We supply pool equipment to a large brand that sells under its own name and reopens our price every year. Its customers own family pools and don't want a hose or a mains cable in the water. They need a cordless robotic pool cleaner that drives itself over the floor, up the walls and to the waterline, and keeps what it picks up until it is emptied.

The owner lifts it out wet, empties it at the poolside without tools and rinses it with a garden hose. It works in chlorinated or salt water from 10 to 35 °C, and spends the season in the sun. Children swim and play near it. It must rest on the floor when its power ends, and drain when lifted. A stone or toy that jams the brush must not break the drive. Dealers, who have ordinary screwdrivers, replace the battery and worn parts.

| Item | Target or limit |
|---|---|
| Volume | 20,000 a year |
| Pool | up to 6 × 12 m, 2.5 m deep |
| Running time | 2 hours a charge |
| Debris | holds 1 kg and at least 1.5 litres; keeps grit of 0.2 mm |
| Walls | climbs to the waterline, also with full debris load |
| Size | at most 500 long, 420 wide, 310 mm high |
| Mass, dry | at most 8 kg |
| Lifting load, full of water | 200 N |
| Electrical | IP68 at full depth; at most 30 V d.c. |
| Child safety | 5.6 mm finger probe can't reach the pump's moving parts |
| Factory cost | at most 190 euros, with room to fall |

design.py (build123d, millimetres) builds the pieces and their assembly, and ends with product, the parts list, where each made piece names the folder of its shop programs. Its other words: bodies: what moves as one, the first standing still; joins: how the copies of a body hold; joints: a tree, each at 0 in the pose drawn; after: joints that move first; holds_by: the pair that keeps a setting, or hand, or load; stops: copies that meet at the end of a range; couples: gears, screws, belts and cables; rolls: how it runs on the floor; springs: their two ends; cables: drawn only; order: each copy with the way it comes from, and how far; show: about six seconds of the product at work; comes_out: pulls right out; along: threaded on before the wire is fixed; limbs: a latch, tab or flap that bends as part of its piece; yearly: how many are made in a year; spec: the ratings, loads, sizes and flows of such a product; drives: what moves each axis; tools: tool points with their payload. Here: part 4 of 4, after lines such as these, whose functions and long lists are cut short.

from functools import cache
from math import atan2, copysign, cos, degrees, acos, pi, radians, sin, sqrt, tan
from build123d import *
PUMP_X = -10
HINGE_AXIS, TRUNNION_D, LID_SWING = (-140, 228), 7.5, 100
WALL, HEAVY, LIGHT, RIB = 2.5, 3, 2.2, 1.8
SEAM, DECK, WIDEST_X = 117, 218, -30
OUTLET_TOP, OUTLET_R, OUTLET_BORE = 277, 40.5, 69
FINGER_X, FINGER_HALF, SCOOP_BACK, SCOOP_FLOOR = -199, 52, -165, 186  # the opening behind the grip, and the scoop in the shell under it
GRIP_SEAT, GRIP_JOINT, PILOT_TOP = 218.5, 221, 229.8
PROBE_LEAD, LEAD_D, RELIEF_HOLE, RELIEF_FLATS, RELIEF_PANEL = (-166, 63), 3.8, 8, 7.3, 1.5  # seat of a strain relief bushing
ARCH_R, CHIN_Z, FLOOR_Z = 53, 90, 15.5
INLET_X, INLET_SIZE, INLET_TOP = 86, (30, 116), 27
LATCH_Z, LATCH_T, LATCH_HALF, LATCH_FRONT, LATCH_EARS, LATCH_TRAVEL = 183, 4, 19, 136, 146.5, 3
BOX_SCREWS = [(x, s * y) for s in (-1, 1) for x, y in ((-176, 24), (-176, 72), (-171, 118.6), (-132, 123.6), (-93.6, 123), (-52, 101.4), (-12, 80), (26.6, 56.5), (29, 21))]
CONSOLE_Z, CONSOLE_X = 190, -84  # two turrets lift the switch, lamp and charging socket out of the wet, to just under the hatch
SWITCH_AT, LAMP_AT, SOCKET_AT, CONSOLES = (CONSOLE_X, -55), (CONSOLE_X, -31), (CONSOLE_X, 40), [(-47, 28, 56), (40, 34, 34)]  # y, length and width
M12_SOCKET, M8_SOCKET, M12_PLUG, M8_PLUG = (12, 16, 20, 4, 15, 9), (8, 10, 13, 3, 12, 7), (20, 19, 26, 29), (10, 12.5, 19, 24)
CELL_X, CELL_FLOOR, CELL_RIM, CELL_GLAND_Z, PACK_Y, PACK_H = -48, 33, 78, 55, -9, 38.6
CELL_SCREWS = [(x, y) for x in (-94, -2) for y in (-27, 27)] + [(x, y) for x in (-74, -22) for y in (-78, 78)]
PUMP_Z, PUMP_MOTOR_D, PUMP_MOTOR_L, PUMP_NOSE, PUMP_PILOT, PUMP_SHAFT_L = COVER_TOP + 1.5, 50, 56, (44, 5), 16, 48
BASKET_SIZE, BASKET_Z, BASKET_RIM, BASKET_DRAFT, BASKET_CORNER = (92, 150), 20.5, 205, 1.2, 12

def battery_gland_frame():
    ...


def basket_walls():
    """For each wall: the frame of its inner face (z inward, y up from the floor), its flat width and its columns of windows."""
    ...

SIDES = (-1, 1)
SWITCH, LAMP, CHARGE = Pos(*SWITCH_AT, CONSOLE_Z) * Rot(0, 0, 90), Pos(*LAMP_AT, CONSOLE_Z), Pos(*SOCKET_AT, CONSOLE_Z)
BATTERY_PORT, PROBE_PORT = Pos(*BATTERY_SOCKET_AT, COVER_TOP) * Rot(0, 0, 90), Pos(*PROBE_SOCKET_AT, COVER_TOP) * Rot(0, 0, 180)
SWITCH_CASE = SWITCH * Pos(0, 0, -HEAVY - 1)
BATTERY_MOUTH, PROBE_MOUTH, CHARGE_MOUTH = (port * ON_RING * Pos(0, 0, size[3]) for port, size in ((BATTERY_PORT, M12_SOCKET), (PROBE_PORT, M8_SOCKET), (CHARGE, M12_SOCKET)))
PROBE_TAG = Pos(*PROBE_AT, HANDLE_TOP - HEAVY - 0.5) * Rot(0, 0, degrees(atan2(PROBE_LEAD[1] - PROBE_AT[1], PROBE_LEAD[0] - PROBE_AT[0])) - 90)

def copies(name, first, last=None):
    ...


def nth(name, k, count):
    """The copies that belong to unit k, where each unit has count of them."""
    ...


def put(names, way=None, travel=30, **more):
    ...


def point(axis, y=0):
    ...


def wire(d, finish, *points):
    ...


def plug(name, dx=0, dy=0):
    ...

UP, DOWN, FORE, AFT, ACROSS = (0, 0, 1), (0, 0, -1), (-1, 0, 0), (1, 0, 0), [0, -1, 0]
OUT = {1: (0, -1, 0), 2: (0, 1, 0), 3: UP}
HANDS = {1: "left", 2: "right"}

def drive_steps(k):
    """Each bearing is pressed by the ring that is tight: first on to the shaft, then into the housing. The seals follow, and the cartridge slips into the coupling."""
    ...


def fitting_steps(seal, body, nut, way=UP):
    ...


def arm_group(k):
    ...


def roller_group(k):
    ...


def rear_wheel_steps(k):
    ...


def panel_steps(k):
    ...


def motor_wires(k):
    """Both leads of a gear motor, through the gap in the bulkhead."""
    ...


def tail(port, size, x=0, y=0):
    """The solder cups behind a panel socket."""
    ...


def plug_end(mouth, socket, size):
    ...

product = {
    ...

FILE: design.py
    # Trim: flooded, 6.9 kg displace 6.7 litres, so it sinks with 2.2 N. Ballast in the tail and floats in roller and nose leave the nose 1.5 N buoyant; at work the jet holds it down with 5 N.
    # Climbing: when the inertial sensor feels the handle meet a wall, the processor eases the pump. The nose floats up, the handle swings clear at 5 degrees, and the roller takes the wall.
    # From 25 degrees the full jet presses the roller on with 4.7 N, enough at a friction of 0.5. Upright it bears 6 N and pulls 3 N, which with the jet's 2 N carries weight and drag.
    # Rails: 22.2 V (18 to 25.2), 3.8 A at most, from the pack by the battery cable and its plug (two pins a pole) to J1, through fuse F1 and the power switch on J2, which cuts every drive;
    # 3.3 V, 25 mA, from regulator U1, fed by the switch or by the charger, for processor U2, inertial sensor U5 and status lamp D4.
    # Left and right gear motor: H-bridges U3 and U4, limited to 0.75 A, on J4 and J5. Pump motor: its own driver, 2.2 A, with supply, speed command and tacho on J6.
    # Water probe: capacitive, by a screened lead and its plug to J7; out of the water no drive runs. Thermistor: fifth pin of the battery's plug, third of J1.
    # Charging socket: 25.2 V, 2 A, J3, through switch Q1 and diode D1. U2 closes Q1 only between 0 and 45 C, and holds the drives off while it senses the charger.
    # Both outside plugs are reached through the hatch. The leads to the shell and to the motor cover have loops, so that both lift clear while plugged in. The probe's lead is potted at its tag.
    # The charging socket's third pin is unused. The board's plugs and the pack's own short lead aren't drawn
    "cables": [
        wire(5.5, "black rubber", ((CELL_X, PACK_Y + 56, CELL_GLAND_Z), OUT[2]), ((CELL_X, 96, CELL_GLAND_Z), OUT[2]), ((CELL_X, 118, 78), UP), ((CELL_X - 5, 116, 157), UP),
             (plug_end(BATTERY_MOUTH, M12_SOCKET, M12_PLUG), OUT[1])),
        wire(4, "black rubber", (tail(BATTERY_PORT, M12_SOCKET), DOWN), ((-68, 68, 124), FORE), ((-84, 53, 126), OUT[1]), ((-76, 35, 136), (1, -0.3, 0)), ((-59, 41, 120), DOWN), (plug("battery"), DOWN)),
        wire(1.2, "white plastic", ((PROBE_TAG * Pos(0, 9, -0.6)).position, (2, -1, 0)), ((*PROBE_LEAD, DECK + 5), DOWN)),
        wire(LEAD_D, "black rubber", ((*PROBE_LEAD, DECK + 5), DOWN), ((*PROBE_LEAD, DECK - 25), DOWN), ((-161, 46, 175), (0.3, -1, 0)), ((-150, -14, 175), OUT[1]), ((-135, -29, 175), AFT),
             ((-120, -14, 175), OUT[2]), ((-126, 54, 175), OUT[2]), (plug_end(PROBE_MOUTH, M8_SOCKET, M8_PLUG), AFT)),
        wire(2.5, "black rubber", (tail(PROBE_PORT, M8_SOCKET), DOWN), ((-84, 84, 130), OUT[2]), ((-92, 94, 122), FORE), ((-101, 78, 122), OUT[1]), ((-101, 22, 132), OUT[1]), ((-95, 0, 118), DOWN), (plug("probe"), DOWN)),
        *motor_wires(1), *motor_wires(2),
        wire(3.5, "black rubber", ((PUMP_X - PUMP_MOTOR_D / 2 - 2, 0, PUMP_Z - PUMP_MOTOR_L + 24), FORE), ((-55, -16, 124), OUT[1]), ((-62, -44, 126), OUT[1]), ((-51, -60, 136), (1, 0, 1)), ((-45, -44, 146), OUT[2]),
             ((-47, -18, 124), DOWN), (plug("pump"), DOWN)),
        *[wire(2, "red plastic", ((SWITCH_CASE * Pos(x, 0, -26)).position, DOWN), ((-86 + s * 2, -74 + s * 2, 140), OUT[1]), ((-86 + s * 2, -86, 128), DOWN), ((-84 + s * 2, -72, 118), OUT[2]), ((-82 + s * 2, -52, 126), OUT[2]),
               (plug("switch", s * 2), DOWN)) for s, x in zip(SIDES, (-9.5, 0))],
        wire(2.5, "black rubber", ((*LAMP_AT, CONSOLE_Z - 17), DOWN), ((*LAMP_AT, 150), DOWN), ((-84, -14, 132), OUT[2]), ((-73, -2, 138), AFT), ((-63, -12, 134), (0, -1, -1)), (plug("lamp"), DOWN)),
        *[wire(1.6, finish, (tail(CHARGE, M12_SOCKET, -1.4, s * 2.4), DOWN), ((-86, 40 + s * 2.4, 152), DOWN), ((-90 + s, 22, 142), OUT[1]), ((-90 + s, 10, 132), DOWN), ((-86 + s, 26, 124), OUT[2]), (plug("socket", -s * 1.25), DOWN))
          for s, finish in zip(SIDES, ("red plastic", "black plastic"))],
    ],
    # Battery, motor unit and top are built and leak-tested apart, each with its own leads, and plugged together in the tub; the order lists no cables
    "order": [
        put("Tub-1"), *[put(f"Stub axle-{k}", OUT[k]) for k in HANDS], put(copies("Drain valve", 1, 2), DOWN, 10), put("Drain flap-1", AFT, 10), put("Inlet seal-1", UP, 150),
        put(copies("Skid", 1, 2), DOWN, 15), put(copies("Skid screw", 1, 2), UP, 12), put("Ballast-1", UP, 170), put(copies("Ballast screw", 1, 2), DOWN, 15),
        {"group": "battery", "steps": [
            put("Battery box-1"), *fitting_steps("Gland seal", "Cable gland", "Gland nut", tuple(battery_gland_frame().z_dir)), put("Battery pack-1", UP, 45), put("Pack pad-1", UP, 5), put("Battery gasket-1", UP, 5),
            {"group": "vented cover", "steps": [put("Battery cover-1"), *fitting_steps("Valve seal", "Relief valve", "Valve nut")]},
            put("@vented cover", UP, 15), put(copies("Battery cover screw", 1, len(CELL_SCREWS)), UP, 15)]},
        put("@battery", UP, 150), put(copies("Battery box screw", 1, 4), DOWN),
        {"group": "motor unit", "steps": [
            put("Motor box-1"),
            *drive_steps(1), *drive_steps(2),
            put("Control board-1", UP, 60), put(copies("Board screw", 1, 4), UP, 15), put("Desiccant-1", UP, 65), put("Motor gasket-1", UP, 5),
            {"group": "pump", "steps": [
                put("Motor cover-1"), put(["Pump motor-1", "Pump motor shaft-1"], DOWN, 60), put("Plate O-ring-1", UP, 50), put("Pump plate-1", UP, 50), put(copies("Pump motor screw", 1, 4), UP, 15),
                {"group": "pump seal", "steps": [put("Seal carrier-1"), *[put(seal, UP, 12) for seal in nth("Shaft seal", 3, 2)], put("Housing O-ring-3", DOWN, 5)]},
                put("@pump seal", UP, 50), put(copies("Carrier screw", 1, 4), UP, 15),
                put("Switch seal-1", DOWN, 40), put(["Power switch-1", "Switch lever-1"], path=[[0, 0, -16], [0, -2, 0], [0, 0, -55]]), put("Switch nut-1", path=[[0, 0, 9], [0, 4, 18]]),
                *fitting_steps("Lamp seal", "Status lamp", "Lamp nut"), *fitting_steps("Socket seal", "Charging socket", "Socket nut"), put("Socket cap-1", UP, 10),
                *[step for name in ("Battery socket", "Probe socket") for step in fitting_steps(f"{name} seal", name, f"{name} nut")]]},
            put("@pump", UP, 65), put(copies("Motor cover screw", 1, len(BOX_SCREWS)), UP, 15), put("Impeller-1", UP), put("Impeller screw-1", UP),
            {"group": "cage", "steps": [put("Pump duct-1"), put("Impeller guard-1", UP, 10), put("Outlet seal-1", UP, 5)]}, put("@cage", UP, 50), put(copies("Duct screw", 1, 3), UP, 15)]},
        put("@motor unit", UP, 100), put(copies("Motor box screw", 1, 4), DOWN, 90), put(["Battery plug-1", "Battery plug ring-1"], UP, 12),
        {"group": "filter", "steps": [
            put("Basket-1"), *[put(name, path=[[4 * v for v in frame.z_dir], [0, 0, 180]]) for name, (frame, _, _) in zip(("Long mesh-1", "Short mesh-1", "Long mesh-2", "Short mesh-2"), basket_walls())],
            put("Inlet flap-1", UP, 180), put("Flap strip-1", UP, 180),
            {"group": "screen", "steps": [put("Basket top-1"), put("Top mesh-1", DOWN, 10)]}, put("@screen", UP, 20), put("Bail-1", UP, 15), *[put(f"Bail pin-{k}", OUT[k], 10) for k in HANDS]]},
        put("@filter", UP, 150),
        {"group": "top", "steps": [
            put("Shell-1"), put("Strain relief-1", UP, 10), *panel_steps(1), *panel_steps(2), put("Front float-1", DOWN, 100),
            {"group": "crown", "steps": [put("Lid-1"), put("Outlet collar-1", UP, 15), put(copies("Collar screw", 1, 3), DOWN, 12)]},
            put("@crown", UP, 65, turn={"at": point(HINGE_AXIS), "axis": ACROSS, "angle": 45}),
            put("Latch-1", path=[[-14, 0, 0], [0, 0, -80]]), put("Latch spring-1", path=[[-6, 0, 0], [0, 0, -80]]), put("Latch keeper-1", DOWN, 80), put(copies("Keeper screw", 1, 2), DOWN, 15),
            {"group": "grip", "steps": [
                put("Handle-1"), put("Probe body-1", UP, 5), put("Probe electrode-1", UP, 35), put("Probe tag-1", DOWN, 20), put("Probe nut-1", DOWN, 20),
                put("Handle underside-1", DOWN, 10), put(copies("Grip screw", 1, 4), DOWN, 20)]},
            put("@grip", UP, 50), put(copies("Handle screw", 1, 4), DOWN, 15)]},
        put(["Probe plug-1", "Probe plug ring-1"], UP, 10), put("@top", UP, 130), put(copies("Shell screw", 1, 4), DOWN, 195), put(copies("Front screw", 1, 2), UP, 15),
        arm_group(1), put("@left arm", OUT[1], 50), put(nth("Arm screw", 1, 4), OUT[1], 35),
        put("Front axle-1", OUT[2], 380), roller_group(1), put("@left brush", OUT[2], 360), roller_group(2), put("@right brush", OUT[2], 190),
        arm_group(2), put("@right arm", OUT[2], 50), put(nth("Arm screw", 2, 4), OUT[2], 35),
        *[put(f"{name}-{k}", OUT[k], 22) for k in HANDS for name in ("Drive gear", "Hub disc", "Disc screw")],
        *rear_wheel_steps(1), *rear_wheel_steps(2),
    ],
    "show": [
        {"move": {"roll": 400, "impeller": 2880, "inlet flap": 60}, "seconds": 2.2, "steady": True},
        {"move": {"roll": 200, "impeller": 4320}, "seconds": 1.1, "steady": True},
        {"move": {"latch": LATCH_TRAVEL, "inlet flap": 0}, "seconds": 0.3}, {"move": {"lid": LID_SWING}, "seconds": 1}, {"move": {"bail": 90}, "seconds": 0.4}, {"move": {"basket": 200}, "seconds": 1},
    ],
    "spec": {"grams": 7200, "volts": 22.2, "watts": 62, "ip": 68, "run_hours": 2,
             # Lifted full of water; a jammed roller at the gearbox's limit; a full basket.
             "loads": [{"on": "Handle-1", "newtons": 200, "way": list(FORE), "at": [FINGER_X, 0, GRIP_JOINT + 3]}, {"joint": "left roller", "newton_metres": 3},
                       {"on": "Basket-1", "newtons": 35, "way": list(DOWN), "at": [INLET_X + 25, 0, BASKET_Z + LIGHT]}],
             "flows": [{"of": "water", "bar": 0.04, "in": [INLET_X, 0, FLOOR_Z + 3], "out": [PUMP_X, 0, OUTLET_TOP - 2], "open": {"inlet flap": 60}}]},
}
